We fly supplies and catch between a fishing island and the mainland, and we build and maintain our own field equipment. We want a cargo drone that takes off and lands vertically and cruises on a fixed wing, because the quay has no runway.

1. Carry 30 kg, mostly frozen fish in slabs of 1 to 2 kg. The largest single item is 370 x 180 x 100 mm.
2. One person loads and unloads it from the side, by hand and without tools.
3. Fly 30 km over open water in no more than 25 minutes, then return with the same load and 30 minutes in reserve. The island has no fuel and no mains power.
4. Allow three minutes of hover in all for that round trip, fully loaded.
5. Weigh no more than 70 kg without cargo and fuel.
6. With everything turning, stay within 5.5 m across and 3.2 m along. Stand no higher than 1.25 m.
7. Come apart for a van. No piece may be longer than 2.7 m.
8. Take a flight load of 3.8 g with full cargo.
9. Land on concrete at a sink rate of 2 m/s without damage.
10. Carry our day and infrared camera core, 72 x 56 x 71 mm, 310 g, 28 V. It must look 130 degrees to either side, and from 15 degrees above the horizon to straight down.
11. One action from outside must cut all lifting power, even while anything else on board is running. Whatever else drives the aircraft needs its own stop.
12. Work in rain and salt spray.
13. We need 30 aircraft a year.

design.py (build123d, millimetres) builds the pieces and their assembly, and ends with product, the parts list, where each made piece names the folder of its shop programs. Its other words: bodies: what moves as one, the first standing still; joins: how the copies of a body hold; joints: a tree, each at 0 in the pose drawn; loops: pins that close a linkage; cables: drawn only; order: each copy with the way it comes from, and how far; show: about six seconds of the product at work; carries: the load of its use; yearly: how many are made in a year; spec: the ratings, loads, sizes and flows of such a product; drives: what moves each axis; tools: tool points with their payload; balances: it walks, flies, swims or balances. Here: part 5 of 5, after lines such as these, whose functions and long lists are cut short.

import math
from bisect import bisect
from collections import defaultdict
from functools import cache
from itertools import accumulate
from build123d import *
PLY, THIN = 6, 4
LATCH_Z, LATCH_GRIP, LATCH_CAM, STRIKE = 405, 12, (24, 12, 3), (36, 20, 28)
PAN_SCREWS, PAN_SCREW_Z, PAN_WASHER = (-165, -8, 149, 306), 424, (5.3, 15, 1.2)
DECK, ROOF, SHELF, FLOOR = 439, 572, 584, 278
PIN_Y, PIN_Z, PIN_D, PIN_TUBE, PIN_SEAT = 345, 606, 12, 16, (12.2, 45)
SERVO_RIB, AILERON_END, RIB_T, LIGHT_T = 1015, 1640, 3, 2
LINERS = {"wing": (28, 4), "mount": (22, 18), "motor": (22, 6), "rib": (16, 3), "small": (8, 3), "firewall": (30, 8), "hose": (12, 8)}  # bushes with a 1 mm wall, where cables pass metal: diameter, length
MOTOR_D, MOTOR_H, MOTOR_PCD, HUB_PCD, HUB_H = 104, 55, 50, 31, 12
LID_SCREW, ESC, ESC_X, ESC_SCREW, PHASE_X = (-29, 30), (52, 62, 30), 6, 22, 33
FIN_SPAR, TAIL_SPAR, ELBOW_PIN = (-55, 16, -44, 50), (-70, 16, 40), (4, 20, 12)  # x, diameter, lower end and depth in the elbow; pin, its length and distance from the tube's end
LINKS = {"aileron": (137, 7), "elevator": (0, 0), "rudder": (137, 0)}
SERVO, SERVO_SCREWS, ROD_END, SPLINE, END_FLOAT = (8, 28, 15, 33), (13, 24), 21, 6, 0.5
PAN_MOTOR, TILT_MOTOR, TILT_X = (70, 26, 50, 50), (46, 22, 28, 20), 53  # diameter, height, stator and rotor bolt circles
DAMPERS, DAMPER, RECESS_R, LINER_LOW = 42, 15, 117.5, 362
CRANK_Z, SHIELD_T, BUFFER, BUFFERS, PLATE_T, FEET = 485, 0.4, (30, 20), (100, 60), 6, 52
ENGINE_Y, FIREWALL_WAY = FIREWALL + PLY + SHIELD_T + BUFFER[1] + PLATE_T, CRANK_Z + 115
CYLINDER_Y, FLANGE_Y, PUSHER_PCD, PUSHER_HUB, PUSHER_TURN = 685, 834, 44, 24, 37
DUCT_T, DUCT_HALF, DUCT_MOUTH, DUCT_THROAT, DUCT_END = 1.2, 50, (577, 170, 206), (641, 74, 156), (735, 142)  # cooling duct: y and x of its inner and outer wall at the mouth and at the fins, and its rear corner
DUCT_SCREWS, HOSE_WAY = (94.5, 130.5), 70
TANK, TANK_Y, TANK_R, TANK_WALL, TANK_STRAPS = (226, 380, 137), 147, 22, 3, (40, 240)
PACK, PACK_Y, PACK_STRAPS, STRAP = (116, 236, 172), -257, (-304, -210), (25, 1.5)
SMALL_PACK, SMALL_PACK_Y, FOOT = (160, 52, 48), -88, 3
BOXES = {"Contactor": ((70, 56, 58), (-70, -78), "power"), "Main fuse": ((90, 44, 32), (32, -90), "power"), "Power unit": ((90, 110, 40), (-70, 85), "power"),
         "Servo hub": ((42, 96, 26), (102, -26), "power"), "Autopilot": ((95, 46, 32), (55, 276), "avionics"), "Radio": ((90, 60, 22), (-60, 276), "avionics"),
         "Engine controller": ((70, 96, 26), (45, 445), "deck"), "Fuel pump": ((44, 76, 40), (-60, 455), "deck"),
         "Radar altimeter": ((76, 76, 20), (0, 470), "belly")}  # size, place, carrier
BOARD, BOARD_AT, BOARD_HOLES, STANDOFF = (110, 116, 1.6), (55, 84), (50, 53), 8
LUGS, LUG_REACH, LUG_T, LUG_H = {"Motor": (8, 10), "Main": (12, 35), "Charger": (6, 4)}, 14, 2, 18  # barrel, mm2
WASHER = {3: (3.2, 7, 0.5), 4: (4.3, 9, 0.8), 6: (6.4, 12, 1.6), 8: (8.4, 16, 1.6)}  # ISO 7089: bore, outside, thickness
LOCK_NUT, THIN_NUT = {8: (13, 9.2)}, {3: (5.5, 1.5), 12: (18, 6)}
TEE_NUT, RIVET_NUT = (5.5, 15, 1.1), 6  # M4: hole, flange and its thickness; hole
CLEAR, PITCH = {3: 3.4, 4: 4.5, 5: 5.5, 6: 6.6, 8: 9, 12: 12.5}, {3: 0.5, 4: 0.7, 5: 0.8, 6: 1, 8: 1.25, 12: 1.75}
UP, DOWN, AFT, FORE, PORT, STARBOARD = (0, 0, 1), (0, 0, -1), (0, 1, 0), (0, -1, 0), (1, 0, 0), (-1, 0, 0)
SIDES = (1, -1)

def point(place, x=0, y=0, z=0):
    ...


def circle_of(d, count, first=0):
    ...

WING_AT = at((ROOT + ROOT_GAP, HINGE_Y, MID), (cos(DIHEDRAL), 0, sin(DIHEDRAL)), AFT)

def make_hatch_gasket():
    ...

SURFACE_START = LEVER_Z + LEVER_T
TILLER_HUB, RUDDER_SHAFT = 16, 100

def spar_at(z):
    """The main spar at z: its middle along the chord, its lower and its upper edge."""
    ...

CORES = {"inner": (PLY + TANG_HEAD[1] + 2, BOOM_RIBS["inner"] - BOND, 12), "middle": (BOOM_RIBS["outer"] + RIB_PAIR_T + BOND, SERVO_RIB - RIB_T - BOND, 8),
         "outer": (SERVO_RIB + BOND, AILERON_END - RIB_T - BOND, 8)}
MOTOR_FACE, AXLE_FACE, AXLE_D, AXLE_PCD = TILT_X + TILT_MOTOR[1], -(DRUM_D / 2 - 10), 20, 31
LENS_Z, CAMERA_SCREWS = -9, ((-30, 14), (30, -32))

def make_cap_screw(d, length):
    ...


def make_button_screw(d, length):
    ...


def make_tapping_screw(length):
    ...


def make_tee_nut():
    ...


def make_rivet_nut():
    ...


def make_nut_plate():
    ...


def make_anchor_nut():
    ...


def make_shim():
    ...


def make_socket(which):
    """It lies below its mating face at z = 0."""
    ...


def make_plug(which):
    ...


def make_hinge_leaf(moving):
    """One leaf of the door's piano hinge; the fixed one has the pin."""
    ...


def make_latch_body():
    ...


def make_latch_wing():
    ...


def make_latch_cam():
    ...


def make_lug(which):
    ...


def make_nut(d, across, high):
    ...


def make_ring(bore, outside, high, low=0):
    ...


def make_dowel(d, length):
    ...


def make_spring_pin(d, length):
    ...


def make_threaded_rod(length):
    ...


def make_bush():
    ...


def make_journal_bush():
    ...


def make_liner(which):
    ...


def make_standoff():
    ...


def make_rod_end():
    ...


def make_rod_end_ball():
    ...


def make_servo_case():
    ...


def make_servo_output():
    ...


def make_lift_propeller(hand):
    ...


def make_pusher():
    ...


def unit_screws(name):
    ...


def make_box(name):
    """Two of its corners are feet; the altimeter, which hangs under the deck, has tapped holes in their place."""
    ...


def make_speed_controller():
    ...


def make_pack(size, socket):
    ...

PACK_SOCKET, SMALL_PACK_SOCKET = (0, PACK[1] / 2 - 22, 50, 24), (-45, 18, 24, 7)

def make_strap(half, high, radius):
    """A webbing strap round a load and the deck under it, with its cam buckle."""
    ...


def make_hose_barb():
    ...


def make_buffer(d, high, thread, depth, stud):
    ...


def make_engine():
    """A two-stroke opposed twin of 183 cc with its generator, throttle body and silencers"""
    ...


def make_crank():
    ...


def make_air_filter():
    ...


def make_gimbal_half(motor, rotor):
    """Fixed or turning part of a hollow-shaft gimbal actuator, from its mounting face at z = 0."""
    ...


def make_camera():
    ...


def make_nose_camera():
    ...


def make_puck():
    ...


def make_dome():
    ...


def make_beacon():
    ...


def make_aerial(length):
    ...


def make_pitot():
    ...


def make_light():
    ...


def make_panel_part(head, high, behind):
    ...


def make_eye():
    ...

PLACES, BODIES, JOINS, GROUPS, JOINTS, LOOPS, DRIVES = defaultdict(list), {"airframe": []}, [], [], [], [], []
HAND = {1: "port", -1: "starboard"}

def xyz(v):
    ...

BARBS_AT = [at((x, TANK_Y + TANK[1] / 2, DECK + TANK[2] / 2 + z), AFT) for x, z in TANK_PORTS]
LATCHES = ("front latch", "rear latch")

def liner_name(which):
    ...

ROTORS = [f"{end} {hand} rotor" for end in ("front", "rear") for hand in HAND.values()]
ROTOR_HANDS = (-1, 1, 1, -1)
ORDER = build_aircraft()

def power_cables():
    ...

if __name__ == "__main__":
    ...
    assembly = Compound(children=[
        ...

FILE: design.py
        *[place * make_speed_controller() for place in PLACES["Speed controller"]],  # Speed controller
        *[place * make_lift_propeller(1) for place in PLACES["Anticlockwise propeller"]],  # Anticlockwise propeller
        *[place * make_lift_propeller(-1) for place in PLACES["Clockwise propeller"]],  # Clockwise propeller
        *[place * make_engine() for place in PLACES["Engine"]],  # Engine
        *[place * make_crank() for place in PLACES["Crankshaft"]],  # Crankshaft
        *[place * make_air_filter() for place in PLACES["Air filter"]],  # Air filter
        *[place * make_pusher() for place in PLACES["Pusher propeller"]],  # Pusher propeller
        *[place * make_buffer(*BUFFER, 8, 7, 20) for place in PLACES["Engine mount"]],  # Engine mount
        *[place * make_hose_barb() for place in PLACES["Hose barb"]],  # Hose barb
        *[place * make_strap(TANK[0] / 2, TANK[2], TANK_R) for place in PLACES["Tank strap"]],  # Tank strap
        *[place * make_pack(PACK, PACK_SOCKET) for place in PLACES["Lift battery"]],  # Lift battery
        *[place * make_strap(PACK[0] + 0.5, PACK[2], 5) for place in PLACES["Battery strap"]],  # Battery strap
        *[place * make_box("Contactor") for place in PLACES["Contactor"]],  # Contactor
        *[place * make_box("Main fuse") for place in PLACES["Main fuse"]],  # Main fuse
        *[place * make_box("Power unit") for place in PLACES["Power unit"]],  # Power unit
        *[place * make_box("Servo hub") for place in PLACES["Servo hub"]],  # Servo hub
        *[place * make_box("Autopilot") for place in PLACES["Autopilot"]],  # Autopilot
        *[place * make_box("Radio") for place in PLACES["Radio"]],  # Radio
        *[place * make_pack(SMALL_PACK, SMALL_PACK_SOCKET) for place in PLACES["Avionics battery"]],  # Avionics battery
        *[place * make_strap(SMALL_PACK[0] / 2, SMALL_PACK[2], 5) for place in PLACES["Short strap"]],  # Short strap
        *[place * make_lug("Motor") for place in PLACES["Motor lug"]],  # Motor lug
        *[place * make_lug("Main") for place in PLACES["Main lug"]],  # Main lug
        *[place * make_lug("Charger") for place in PLACES["Charger lug"]],  # Charger lug
        *[place * make_box("Engine controller") for place in PLACES["Engine controller"]],  # Engine controller
        *[place * make_box("Fuel pump") for place in PLACES["Fuel pump"]],  # Fuel pump
        *[place * make_box("Radar altimeter") for place in PLACES["Radar altimeter"]],  # Radar altimeter
        *[place * make_servo_case() for place in PLACES["Servo case"]],  # Servo case
        *[place * make_servo_output() for place in PLACES["Servo output"]],  # Servo output
        *[place * make_rod_end() for place in PLACES["Rod end"]],  # Rod end
        *[place * make_rod_end_ball() for place in PLACES["Rod end ball"]],  # Rod end ball
        *[place * make_liner("wing") for place in PLACES["Wing cable bush"]],  # Wing cable bush
        *[place * make_liner("mount") for place in PLACES["Mount cable bush"]],  # Mount cable bush
        *[place * make_liner("rib") for place in PLACES["Rib cable bush"]],  # Rib cable bush
        *[place * make_liner("small") for place in PLACES["Small cable bush"]],  # Small cable bush
        *[place * make_liner("firewall") for place in PLACES["Firewall cable bush"]],  # Firewall cable bush
        *[place * make_liner("motor") for place in PLACES["Motor cable bush"]],  # Motor cable bush
        *[place * make_liner("hose") for place in PLACES["Hose bush"]],  # Hose bush
        *[place * make_socket("root") for place in PLACES["Root socket"]],  # Root socket
        *[place * make_plug("root") for place in PLACES["Root plug"]],  # Root plug
        *[place * make_socket("pylon") for place in PLACES["Pylon socket"]],  # Pylon socket
        *[place * make_plug("pylon") for place in PLACES["Pylon plug"]],  # Pylon plug
        *[place * make_socket("boom") for place in PLACES["Boom socket"]],  # Boom socket
        *[place * make_plug("boom") for place in PLACES["Boom plug"]],  # Boom plug
        *[place * make_shim() for place in PLACES["Splice shim"]],  # Splice shim
        *[place * make_hatch_gasket() for place in PLACES["Hatch gasket"]],  # Hatch gasket
        *[place * make_hinge_leaf(False) for place in PLACES["Fixed hinge leaf"]],  # Fixed hinge leaf
        *[place * make_hinge_leaf(True) for place in PLACES["Door hinge leaf"]],  # Door hinge leaf
        *[place * make_latch_body() for place in PLACES["Latch body"]],  # Latch body
        *[place * make_latch_wing() for place in PLACES["Latch wing"]],  # Latch wing
        *[place * make_latch_cam() for place in PLACES["Latch cam"]],  # Latch cam
        *[place * make_bush() for place in PLACES["Hinge bush"]],  # Hinge bush
        *[place * make_journal_bush() for place in PLACES["Journal bush"]],  # Journal bush
        *[place * make_gimbal_half(PAN_MOTOR, False) for place in PLACES["Pan stator"]],  # Pan stator
        *[place * make_gimbal_half(PAN_MOTOR, True) for place in PLACES["Pan rotor"]],  # Pan rotor
        *[place * make_gimbal_half(TILT_MOTOR, False) for place in PLACES["Tilt stator"]],  # Tilt stator
        *[place * make_gimbal_half(TILT_MOTOR, True) for place in PLACES["Tilt rotor"]],  # Tilt rotor
        *[place * make_ring(AXLE_D, 23.8, 7) for place in PLACES["Bearing inner ring"]],  # Bearing inner ring
        *[place * make_ring(24.3, 32, 7) for place in PLACES["Bearing outer ring"]],  # Bearing outer ring
        *[place * make_camera() for place in PLACES["Camera"]],  # Camera
        *[place * make_buffer(DAMPER, DAMPER, 4, 4, 0) for place in PLACES["Turret damper"]],  # Turret damper
        *[place * make_nose_camera() for place in PLACES["Nose camera"]],  # Nose camera
        *[place * make_puck() for place in PLACES["Compass puck"]],  # Compass puck
        *[place * make_dome() for place in PLACES["Satellite aerial"]],  # Satellite aerial
        *[place * make_beacon() for place in PLACES["Beacon"]],  # Beacon
        *[place * make_aerial(190) for place in PLACES["Long aerial"]],  # Long aerial
        *[place * make_aerial(150) for place in PLACES["Short aerial"]],  # Short aerial
        *[place * make_pitot() for place in PLACES["Pitot tube"]],  # Pitot tube
        *[place * make_light() for place in PLACES["Port light"]],  # Port light
        *[place * make_light() for place in PLACES["Starboard light"]],  # Starboard light
        *[place * make_panel_part(20, (14, 16), 22) for place in PLACES["Arming plug"]],  # Arming plug
        *[place * make_panel_part(18, (7, 14), 22) for place in PLACES["Ignition switch"]],  # Ignition switch
        *[place * make_panel_part(18, (7, 14), 22) for place in PLACES["Master switch"]],  # Master switch
        *[place * make_panel_part(26, (20, 10), 22) for place in PLACES["Fuel filler"]],  # Fuel filler
        *[place * make_panel_part(18, (10, 14), 22) for place in PLACES["Fuel vent"]],  # Fuel vent
        *[place * make_panel_part(18, (12, 12), 22) for place in PLACES["Fuel drain"]],  # Fuel drain
        *[place * make_eye() for place in PLACES["Tie-down eye"]],  # Tie-down eye
        *[place * make_dowel(PIN_D, 50) for place in PLACES["Locating pin"]],  # Locating pin
        *[place * make_spring_pin(2, 12) for place in PLACES["Spring pin 2x12"]],  # Spring pin 2x12
        *[place * make_spring_pin(2, TILLER_HUB) for place in PLACES["Spring pin 2x16"]],  # Spring pin 2x16
        *[place * make_spring_pin(*ELBOW_PIN[:2]) for place in PLACES["Spring pin 4x20"]],  # Spring pin 4x20
        *[place * make_dowel(3, 16) for place in PLACES["Horn dowel"]],  # Horn dowel
        *[place * make_threaded_rod(110) for place in PLACES["Pushrod M3x110"]],  # Pushrod M3x110
        *[place * make_standoff() for place in PLACES["Standoff"]],  # Standoff
        *[place * make_cap_screw(3, 5) for place in PLACES["Cap screw M3x5"]],  # Cap screw M3x5
        *[place * make_cap_screw(3, 8) for place in PLACES["Cap screw M3x8"]],  # Cap screw M3x8
        *[place * make_cap_screw(3, 10) for place in PLACES["Cap screw M3x10"]],  # Cap screw M3x10
        *[place * make_cap_screw(3, 12) for place in PLACES["Cap screw M3x12"]],  # Cap screw M3x12
        *[place * make_cap_screw(4, 12) for place in PLACES["Cap screw M4x12"]],  # Cap screw M4x12
        *[place * make_cap_screw(5, 8) for place in PLACES["Cap screw M5x8"]],  # Cap screw M5x8
        *[place * make_cap_screw(5, 25) for place in PLACES["Cap screw M5x25"]],  # Cap screw M5x25
        *[place * make_cap_screw(5, 35) for place in PLACES["Cap screw M5x35"]],  # Cap screw M5x35
        *[place * make_cap_screw(6, 12) for place in PLACES["Cap screw M6x12"]],  # Cap screw M6x12
        *[place * make_cap_screw(6, 14) for place in PLACES["Cap screw M6x14"]],  # Cap screw M6x14
        *[place * make_cap_screw(8, 12) for place in PLACES["Cap screw M8x12"]],  # Cap screw M8x12
        *[place * make_cap_screw(8, 16) for place in PLACES["Cap screw M8x16"]],  # Cap screw M8x16
        *[place * make_cap_screw(8, 20) for place in PLACES["Cap screw M8x20"]],  # Cap screw M8x20
        *[place * make_cap_screw(8, 100) for place in PLACES["Cap screw M8x100"]],  # Cap screw M8x100
        *[place * make_button_screw(3, 6) for place in PLACES["Button screw M3x6"]],  # Button screw M3x6
        *[place * make_button_screw(3, 8) for place in PLACES["Button screw M3x8"]],  # Button screw M3x8
        *[place * make_button_screw(3, 10) for place in PLACES["Button screw M3x10"]],  # Button screw M3x10
        *[place * make_button_screw(4, 6) for place in PLACES["Button screw M4x6"]],  # Button screw M4x6
        *[place * make_button_screw(4, 8) for place in PLACES["Button screw M4x8"]],  # Button screw M4x8
        *[place * make_button_screw(4, 10) for place in PLACES["Button screw M4x10"]],  # Button screw M4x10
        *[place * make_button_screw(4, 12) for place in PLACES["Button screw M4x12"]],  # Button screw M4x12
        *[place * make_button_screw(4, 16) for place in PLACES["Button screw M4x16"]],  # Button screw M4x16
        *[place * make_button_screw(5, 12) for place in PLACES["Button screw M5x12"]],  # Button screw M5x12
        *[place * make_button_screw(8, 35) for place in PLACES["Button screw M8x35"]],  # Button screw M8x35
        *[place * make_tapping_screw(9.5) for place in PLACES["Tapping screw 2.9x9.5"]],  # Tapping screw 2.9x9.5
        *[place * make_tapping_screw(13) for place in PLACES["Tapping screw 2.9x13"]],  # Tapping screw 2.9x13
        *[place * make_ring(*WASHER[3]) for place in PLACES["Washer M3"]],  # Washer M3
        *[place * make_ring(*WASHER[4]) for place in PLACES["Washer M4"]],  # Washer M4
        *[place * make_ring(*WASHER[6]) for place in PLACES["Washer M6"]],  # Washer M6
        *[place * make_ring(*WASHER[8]) for place in PLACES["Washer M8"]],  # Washer M8
        *[place * make_ring(*PAN_WASHER) for place in PLACES["Pan washer"]],  # Pan washer
        *[place * make_tee_nut() for place in PLACES["Tee nut"]],  # Tee nut
        *[place * make_rivet_nut() for place in PLACES["Rivet nut"]],  # Rivet nut
        *[place * make_nut_plate() for place in PLACES["Nut plate"]],  # Nut plate
        *[place * make_anchor_nut() for place in PLACES["Anchor nut"]],  # Anchor nut
        *[place * make_nut(8, *LOCK_NUT[8]) for place in PLACES["Lock nut M8"]],  # Lock nut M8
        *[place * make_nut(3, *THIN_NUT[3]) for place in PLACES["Thin nut M3"]],  # Thin nut M3
        *[place * make_nut(12, *THIN_NUT[12]) for place in PLACES["Thin nut M12"]],  # Thin nut M12
        *[place * make_ring(3, 4, 6, -6) for place in PLACES["Insert M3x6"]],  # Insert M3x6
        *[place * make_ring(4, 5, 8, -8) for place in PLACES["Insert M4x8"]],  # Insert M4x8
        *[place * make_ring(5, 6, 8, -8) for place in PLACES["Insert M5x8"]],  # Insert M5x8
    ])


def made(material, finish, *names, **more):
    return {name: {"folder": name.lower().replace(" ", "_"), "material": material, "finish": finish, **more} for name in names}


def handed(*names):
    return [f"{hand.capitalize()} {name}" for name in names for hand in HAND.values()]


def bought(title, material, finish, grams, *threads, **more):
    return {"bought": title, "material": material, "finish": finish, "grams": grams, **({"threads": [t for group in threads for t in group]} if threads else {}), **more}


def threads(d, starts, along, depth, male=False, pitch=None):
    return [{"male": male, "d": d, "pitch": pitch or PITCH[d], "from": xyz(p), "to": xyz(Vector(p) + Vector(along) * depth)} for p in starts]


def tapped(d, spots, z, along, depth):
    return threads(d, [(x, y, z) for x, y in spots], along, depth)


def stud(d, length, pitch=None):
    return threads(d, [(0, 0, 0)], DOWN, length, True, pitch)


WHITE, DARK, BLACK, ALLOY = "white paint", "dark grey paint", "black paint", "aluminium"
STANDARDS = {"Cap screw": "ISO4762", "Button screw": "ISO7380", "Tapping screw": "TAPPING", "Washer": "ISO7089", "Lock nut": "ISO7040", "Thin nut": "ISO4035", "Insert": "INSERT", "Pushrod": "ROD"}
LIFT_MOTOR, SERVO_UNIT = "brushless outrunner lift motor for 24 cells, 10 kW, 5500 rpm, 14 N m rated, 25 N m peak, with Hall sensor", "sealed steel-gear servo 8 V, 2.8 N m rated, 4 N m peak, with magnetic encoder"
ENGINE = "two-stroke opposed twin petrol motor 183 cc 11 kW with injection, lagged silencers and 1 kW starter-generator"
PAN_UNIT, TILT_UNIT = (f"hollow-shaft geared gimbal motor 28 V, {torque} N m rated, {2 * torque:g} N m peak, with driver, encoder and slip ring" for torque in (0.8, 0.5))
DOOR_HINGE_UNIT, LATCH_UNIT = "aluminium piano hinge 32 x 1, 380 long, undrilled", "quarter-turn wing latch M12 with detents, grip 12"
ROD_END_UNIT = "steel ball link M3, eye 12, shank 21, ball 6 wide"
UNITS = {"Contactor": ("sealed contactor 120 V 350 A with precharge, coil 24 V", 420), "Main fuse": ("covered fuse block 125 V: 400 A main fuse and 40 A branch", 160),
         "Power unit": ("generator power unit 1 kW with CAN: starter, 28 V 20 A output, and 24-cell charger that obeys the packs' monitors", 620), "Autopilot": ("triple-redundant autopilot with two 5 V inputs, air data and satellite receivers", 160),
         "Servo hub": ("servo power hub, two inputs 18-32 V, two regulators 8 V 30 A, six latching outlets each limited to 7 A", 170),
         "Radio": ("telemetry and video radio 28 V 8 W with a fused outlet for the turret", 140),
         "Engine controller": ("engine control electronics 28 V with ignition and CAN", 220), "Fuel pump": ("fuel pump 3 bar 24 V with filter, regulator and flow meter", 190), "Radar altimeter": ("radar altimeter 24 GHz 5 V", 100)}

product = {
    "name": "Twin-boom VTOL cargo drone",
    "yearly": 30,
    "pieces": {
        **made("PC", WHITE, *handed("side"), inside=DARK),
        **made("PPSU", "white plastic", *handed("cowl")),
        **made("PC", WHITE, "Hood", "Back", "Hatch", "Cargo pan", "Cargo door", *handed("stub", "upper skin", "lower skin"), "Right fin skin", "Left fin skin", "Tail skin", "Inner trailing edge", "Outer trailing edge"),
        **made("foam", "light grey plastic", *handed(*(f"{which} core" for which in CORES))),  # rigid polystyrene
        **made("foam", "black rubber", "Hood seal"),  # closed-cell EPDM
        **made("rubber NR", "black rubber", "Leg pad"),  # 80 Shore A
        **made("plywood", DARK, "Deck", "Web", "Nose frame", "Hood frame", "Leg frame", "Firewall", "Turret roof", "Power shelf", "Avionics shelf", "Cargo floor", "Front pan wall", "Rear pan wall", "Tank tray"),
        **made("plywood", WHITE, "Tip rib", "Inner rear spar", "Middle rear spar", "Outer rear spar", "Fin rib", "Fin rear spar", "Tail rib", "Tail rear spar"),
        **made("PA12", "white plastic", *handed("front sill", "rear sill", "cowl cleat"), "Cowl tongue", "Hatch cleat", "Rear hatch cleat", "Pan cleat", "Tank chock", "Battery rim", "Busbar base",
               "Busbar cover", "Door strike", "Filler cup", "Spar saddle"),
        **made("PA12", WHITE, *handed("winglet", "servo cover", "elbow"), "Pylon", "Boom cap", "Front mount cover", "Rear mount cover", "Fin root", "Rudder tray", "Tail centre", "Servo cap"),
        **made("PA12", "grey paint", "Turret head"),
        **made("resin", WHITE, "Turret drum"),
        **made("PETG", "black plastic", "Recess liner"),
        **made("HDPE", "white plastic", "Fuel tank"),  # fluorinated once its barbs are welded in
        **made("aluminium 7075-T6", ALLOY, "Wing spar", "Wing joiner", "Wing sleeve", "Stub rib", "Root rib", "Inner boom rib", "Outer boom rib", "Fin tube", "Tail tube", "Front leg plate", "Rear leg plate",
               "Servo arm", "Elevator root", "Lock tang", "Boom doubler"),
        **made("aluminium 7075-T6", WHITE, "Front bow"),
        **made("aluminium 5052-H32", WHITE, "Cooling scoop", "Cooling baffle"),
        **made("aluminium 6061-T6", ALLOY, "Pin tube", "Nut block", "Boom splice", "Nut bar", "Boom post", "Leg bracket", "Engine plate", "Cowl tie", "Damper plate", "Tilt axle", "Horn", "Tiller"),
        **made("aluminium 6061-T6", WHITE, *handed("front boom", "main boom"), "Tail boom", "Motor mount", "Mount lid", "Servo rib", "Aileron rib", "Fin top rib", "Tail end rib"),
        **made("alloy steel 42CrMo4", WHITE, "Rear bow"),
        **made("alloy steel 42CrMo4", "nickel", "Rudder shaft", "Hinge pin", "Horn pin", "Root pin"),
        **made("aluminium 6061-T6", BLACK, "Doubler", "Rotor plate", "Pusher plate"),
        **made("aluminium 6061-T6", "light grey paint", "Bezel"),
        **made("aluminium 6063-T6", WHITE, "Aileron", "Elevator", "Rudder"),
        **made("stainless steel 304", "stainless steel", "Heat shield"),
        **made("copper", "copper", "Busbar"),
        **made("FR4", "green plastic", "Power board"),
        "Lift stator": bought(LIFT_MOTOR, ALLOY, BLACK, 1100, tapped(6, circle_of(MOTOR_PCD, 4, 45), 0, UP, 10)),
        "Lift rotor": bought(LIFT_MOTOR, ALLOY, BLACK, 650, tapped(5, circle_of(HUB_PCD, 4), MOTOR_H, DOWN, 11.5)),
        "Speed controller": bought("potted motor controller 150 V 200 A with CAN", ALLOY, BLACK, 300, tapped(4, [(0, s * ESC_SCREW) for s in SIDES], 0, UP, 8)),
        **{f"{turn.capitalize()} propeller": bought(f"carbon lift propeller 34 x 16 inch, {turn}", "carbon fibre", "black plastic", 190) for turn in ("anticlockwise", "clockwise")},
        "Engine": bought(ENGINE, ALLOY, "dark grey paint", 7900, threads(8, [(s * FEET, ENGINE_Y, t * FEET) for s in SIDES for t in SIDES], AFT, 18),
                         *(tapped(4, [(s * x, CYLINDER_Y) for s in SIDES for x in DUCT_SCREWS], t * DUCT_HALF, (0, 0, -t), 10) for t in SIDES)),
        "Crankshaft": bought(ENGINE, "steel", "blackened steel", 1100, tapped(5, circle_of(PUSHER_PCD, 6), 0, DOWN, 12)),
        "Air filter": bought("pleated air filter with band clamp, neck 40", "rubber", "black rubber", 90),
        "Pusher propeller": bought("carbon pusher propeller 24 x 22 inch", "carbon fibre", "black plastic", 280),
        "Engine mount": bought("chloroprene buffer mount 30 x 20 M8, stud 20 mm and tapped hole", "zinc steel", "black rubber", 44, stud(8, 20), tapped(8, [(0, 0)], BUFFER[1], DOWN, 7)),
        "Turret damper": bought("rubber buffer mount 15 x 15 M4, two tapped holes", "zinc steel", "black rubber", 7, tapped(4, [(0, 0)], 0, UP, 4), tapped(4, [(0, 0)], DAMPER, DOWN, 4)),
        "Hose barb": bought("spin-weld tank fitting, barbs for 6 mm hose inside and out", "HDPE", "white plastic", 3),
        **{name: bought("webbing strap 25 mm with cam buckle", "fabric", "black fabric", grams) for name, grams in (("Tank strap", 45), ("Battery strap", 45), ("Short strap", 35))},
        "Avionics battery": bought("lithium battery 6S 22.2 V 5 Ah with protection and thermistor", "ABS", "black plastic", 720),
        **{f"{which} lug": bought(f"tinned copper tube lug M6, angled 90 degrees, {area} mm2", "copper", "copper", round(4 + 0.35 * area)) for which, (_, area) in LUGS.items()},
        "Lift battery": bought("lithium polymer battery 12S 44.4 V 22 Ah 25C with protection, balancer, thermistor and CAN monitor", "ABS", "black plastic", 6200),
        **{name: bought(title, ALLOY, BLACK, grams, *[tapped(4, unit_screws(name), 0, UP, 8)] * (BOXES[name][2] == "belly")) for name, (title, grams) in UNITS.items()},
        "Servo case": bought(SERVO_UNIT, ALLOY, BLACK, 62, tapped(3, [(x, 0) for x in SERVO_SCREWS], 0, DOWN, 7)),
        "Servo output": bought(SERVO_UNIT, "steel", "steel", 5, tapped(3, [(0, 0)], RIB_T + SURFACE_START - 0.1, DOWN, 8.5)),
        "Rod end": bought(ROD_END_UNIT, "zinc steel", "zinc steel", 4.5, threads(3, [(ROD_END, 0, 0)], STARBOARD, 10)),
        "Rod end ball": bought(ROD_END_UNIT, "bearing steel", "chrome", 1.5),
        "Hinge bush": bought("flanged plain bush 6 x 8 x 4, flange 12, plastic", "filled pa6 with solid lubricant", "dark grey plastic", 0.22),
        "Journal bush": bought("flanged plain bush 10 x 12 x 5, flange 14, plastic", "filled pa6 with solid lubricant", "dark grey plastic", 0.3),
        **{f"{which.capitalize()} {half}": bought(f"keyed blind-mate {half} with floating contacts, 125 V, {ways}", "PA6", "black plastic", grams) for half in ("socket", "plug")
           for which, ways, grams in (("root", "4 x 150 A and 16 x 7 A", 50), ("pylon", "4 x 150 A and 12 x 7 A", 30), ("boom", "2 x 150 A and 6 x 7 A", 22))},
        "Splice shim": bought("self-adhesive polyester shim tape 0.13, 73 wide", "PET", "white plastic", 2),
        "Hatch gasket": bought("self-adhesive closed-cell EPDM foam tape 18 x 2", "foam", "black rubber", 9),
        **{f"{which} hinge leaf": bought(DOOR_HINGE_UNIT, ALLOY, ALLOY, grams) for which, grams in (("Fixed", 32), ("Door", 24))},
        "Latch body": bought(LATCH_UNIT, ALLOY, BLACK, 6, stud(12, 10)),
        "Latch wing": bought(LATCH_UNIT, ALLOY, BLACK, 5, tapped(3, [(0, 0)], 0.1 - LATCH_GRIP - LATCH_CAM[2], UP, 9.9)),
        "Latch cam": bought("flat cam 24 for a quarter-turn latch", "stainless steel 304", "stainless steel", 7),
        **{liner_name(which): bought(f"nylon cable bush {d} x {length}", "PA6", "black plastic", round(d * length / 300, 1)) for which, (d, length) in LINERS.items()},
        "Pan stator": bought(PAN_UNIT, ALLOY, BLACK, 190, tapped(4, circle_of(PAN_MOTOR[2], 4), 0, UP, 7)),
        "Pan rotor": bought(PAN_UNIT, ALLOY, BLACK, 110, tapped(4, circle_of(PAN_MOTOR[3], 4, 45), 0, UP, 7)),
        "Tilt stator": bought(TILT_UNIT, ALLOY, BLACK, 85, tapped(3, circle_of(TILT_MOTOR[2], 3, 90), 0, UP, 7)),
        "Tilt rotor": bought(TILT_UNIT, ALLOY, BLACK, 50, tapped(3, circle_of(TILT_MOTOR[3], 3, 90), 0, UP, 7)),
        **{f"Bearing {which} ring": {"bought": "BEARING 6804"} for which in ("inner", "outer")},
        "Camera": bought("zoom and infrared camera core 28 V 6 W", ALLOY, BLACK, 310, tapped(3, CAMERA_SCREWS, 0, DOWN, 7)),
        "Nose camera": bought("sealed pilot's camera 5 V", "ABS", "black plastic", 22),
        "Compass puck": bought("satellite receiver and compass puck 5 V", "ABS", "black plastic", 45),
        "Satellite aerial": bought("multiband satellite aerial, dome 70", "ABS", "white plastic", 80),
        "Beacon": bought("LED strobe beacon 5 V 3 W", "PC", "white plastic", 25),
        **{name: bought(f"rod aerial {band}, bulkhead M12", "PA6", "black plastic", 45, stud(12, 11)) for name, band in (("Long aerial", "900 MHz"), ("Short aerial", "1.4 GHz"))},
        "Pitot tube": bought("pitot-static tube 8 x 200", ALLOY, WHITE, 30),
        **{f"{hand} light": bought(f"LED navigation light 5 V 1 W, {colour}", "PC", f"{colour} plastic", 3) for hand, colour in (("Port", "red"), ("Starboard", "green"))},
        "Arming plug": bought("arming plug and panel socket M12, 28 V 5 A", "PA6", "red plastic", 25, stud(12, 10)),
        **{name: bought("sealed locking toggle switch M12, 28 V 20 A", "PA6", "black plastic", 25, stud(12, 10)) for name in ("Ignition switch", "Master switch")},
        "Fuel filler": bought("self-closing fuel filler valve M12, hose 6 mm", ALLOY, ALLOY, 25, stud(12, 10)),
        "Fuel vent": bought("bulkhead fuel vent M12 with flame gauze, hose 6 mm", ALLOY, ALLOY, 12, stud(12, 10)),
        "Fuel drain": bought("push-to-drain fuel valve M12, hose 4 mm", ALLOY, ALLOY, 14, stud(12, 10)),
        "Tie-down eye": bought("eye bolt M5", "steel", "blackened steel", 14, stud(5, 8)),  # two straps for the front pair, and the hood's label that calls for them, are not drawn
        "Tee nut": bought("short tee nut M4 x 5, four prongs, steel", "mild steel", "zinc steel", 1.7, tapped(4, [(0, 0)], TEE_NUT[2], DOWN, 5)),
        "Rivet nut": bought("blind rivet nut M4, reduced head, sheet 0.5-3, steel", "zinc steel", "zinc steel", 1.1, tapped(4, [(0, 0)], -5.5, DOWN, 4.5)),
        "Nut plate": bought("bond-on nut M3, base 14", "stainless steel 304", "stainless steel", 2, tapped(3, [(0, 0)], 0, UP, 6)),
        "Anchor nut": bought("bond-on self-locking nut M8, base 26", "stainless steel 304", "stainless steel", 11, tapped(8, [(0, 0)], 0, UP, 10)),
        "Pan washer": bought("large washer ISO 7093 M5", "stainless steel 304", "stainless steel", 1.5),
        **{f"Spring pin {d}x{length}": bought(f"slotted spring pin ISO 8752 {d} x {length}, heavy duty, {shear} kN", "spring steel", "oiled spring steel", grams, flexible=True)
           for d, length, shear, grams in ((2, 12, 2.82, 0.18), (2, 16, 2.82, 0.24), (4, 20, 11.2, 1.2))},
        "Standoff": bought("brass spacer M3 x 8, tapped through", "brass", "brass", 1.41, tapped(3, [(0, 0)], 0, UP, STANDOFF)),
        **{name: {"bought": f"ISO2338 {size}"} for name, size in (("Locating pin", "12x50"), ("Horn dowel", "3x16"))},
        **{name: {"bought": f"{standard} {name.split()[-1]}"} for kind, standard in STANDARDS.items() for name in PLACES if name.startswith(kind)},
    },
    "bodies": BODIES,
    "joins": JOINS,  # the seams between the fuselage's skins are backed with bonded tape that is not drawn
    "joints": JOINTS,
    "loops": LOOPS,
    "drives": DRIVES,
    "tools": [{"on": "Cargo floor-1", "at": [0, 0, FLOOR + THIN], "payload_kg": 30}],
    "balances": True,
    "carries": [{"on": ["Cargo floor-1"], "newtons": 300}],
    # Rails
    #   89 V (101 V charged), 270 A in hover and 550 A for seconds: two lift batteries in series, main fuse, contactor, busbars; a red and a black 10 mm2 core to each
    #     speed controller, three such cores and the Hall lead from there to its motor. The power unit charges the batteries and starts the engine through the 40 A
    #     branch of the fuse block, on the batteries' side of the contactor, so nothing feeds the busbars once that is open.
    #   28 V, 20 A from the power unit and 22 V, 20 A from the avionics battery through the master switch. The power board has no fuse or part that both pass:
    #     each source has a 15 A outlet to the servo hub, and each of these has its own fuse behind a diode from either source: radio and turret 3 A,
    #     engine controller and fuel pump 3 A, arming plug and contactor coil 1 A, and three 5 V converters 2 A each.
    #   8 V, 30 A from either regulator of the servo hub; one three-core lead to each of the six servos, which take 3.5 A rated and 5 A at peak.
    #   5 V, 3 A: one converter for each of the autopilot's two inputs; it feeds the sensors and the beacon. The third feeds the navigation lights, through 0.5 A each.
    # Signals: the autopilot reaches the speed controllers, servo hub, power unit, engine controller and altimeter by CAN. Each lift battery reports its cells and
    #   temperature to the power unit, which stops charging over 45 C and passes them on; the pump's flow meter counts the fuel. The turret's motors, encoders and
    #   camera share one lead through both slip rings to the radio. Satellite aerials, compass, nose camera and pitot hose end at the autopilot.
    # Stop: the arming plug alone holds the contactor, so pulling it cuts the lift motors, with the engine running too; the ignition switch cuts ignition and fuel pump.
    "cables": power_cables(),
    "order": ORDER,
    "show": [
        {"move": dict.fromkeys(LATCHES, 90), "seconds": 0.2},
        {"move": {"cargo door": 160}, "seconds": 0.6},
        {"move": {"cargo door": 0}, "seconds": 0.6},
        {"move": dict.fromkeys(LATCHES, 0), "seconds": 0.2},
        {"move": {"turret pan": 60, "turret tilt": 45, **{f"{hand} aileron": 20 for hand in HAND.values()}, **{f"{hand} {link}": 25 for hand in HAND.values() for link in ("elevator", "rudder")}}, "seconds": 1},
        {"move": {"turret pan": -60, "turret tilt": 0, **{f"{hand} aileron": -20 for hand in HAND.values()}, **{f"{hand} {link}": -25 for hand in HAND.values() for link in ("elevator", "rudder")}}, "seconds": 1},
        {"move": {"turret pan": 0, "turret tilt": 90, **{f"{hand} {link}": 0 for hand in HAND.values() for link in LINKS}, **{rotor: 720 * hand for rotor, hand in zip(ROTORS, ROTOR_HANDS)}}, "seconds": 1.2, "steady": True},
        {"move": {"pusher": 720, "turret tilt": 30, **{rotor: 1800 * hand for rotor, hand in zip(ROTORS, ROTOR_HANDS)}}, "seconds": 1.2, "steady": True},
        {"move": {"pusher": 2160, "turret tilt": 0, "port aileron": 10, "starboard aileron": 10}, "seconds": 1.2, "steady": True},
    ],
    "spec": {
        "size": [5000, None, None],
        "grams": 70000,
        "volts": 88.8,
        "flows": [{"of": "petrol", "bar": 0.1, "in": xyz(point(BARBS_AT[1], z=22)), "out": xyz(point(BARBS_AT[0], z=22)), "bore": 3.5}],  # from the filler through the tank to the pump
        "loads": [{"on": "Lift stator-1", "newtons": 450, "way": UP}, {"on": "Lift stator-3", "newtons": 450, "way": UP},  # peak thrust, at 10 kW and 5200 rpm; 290 N in hover, at 4300 rpm
                  {"on": "Engine-1", "newtons": 300, "way": FORE},
                  {"on": "Wing spar-1", "newtons": 1100, "way": UP, "at": xyz(point(WING_AT, spar_at(850)[0], 0, 850))}],  # a panel's net lift at 3.8 g
    },
}
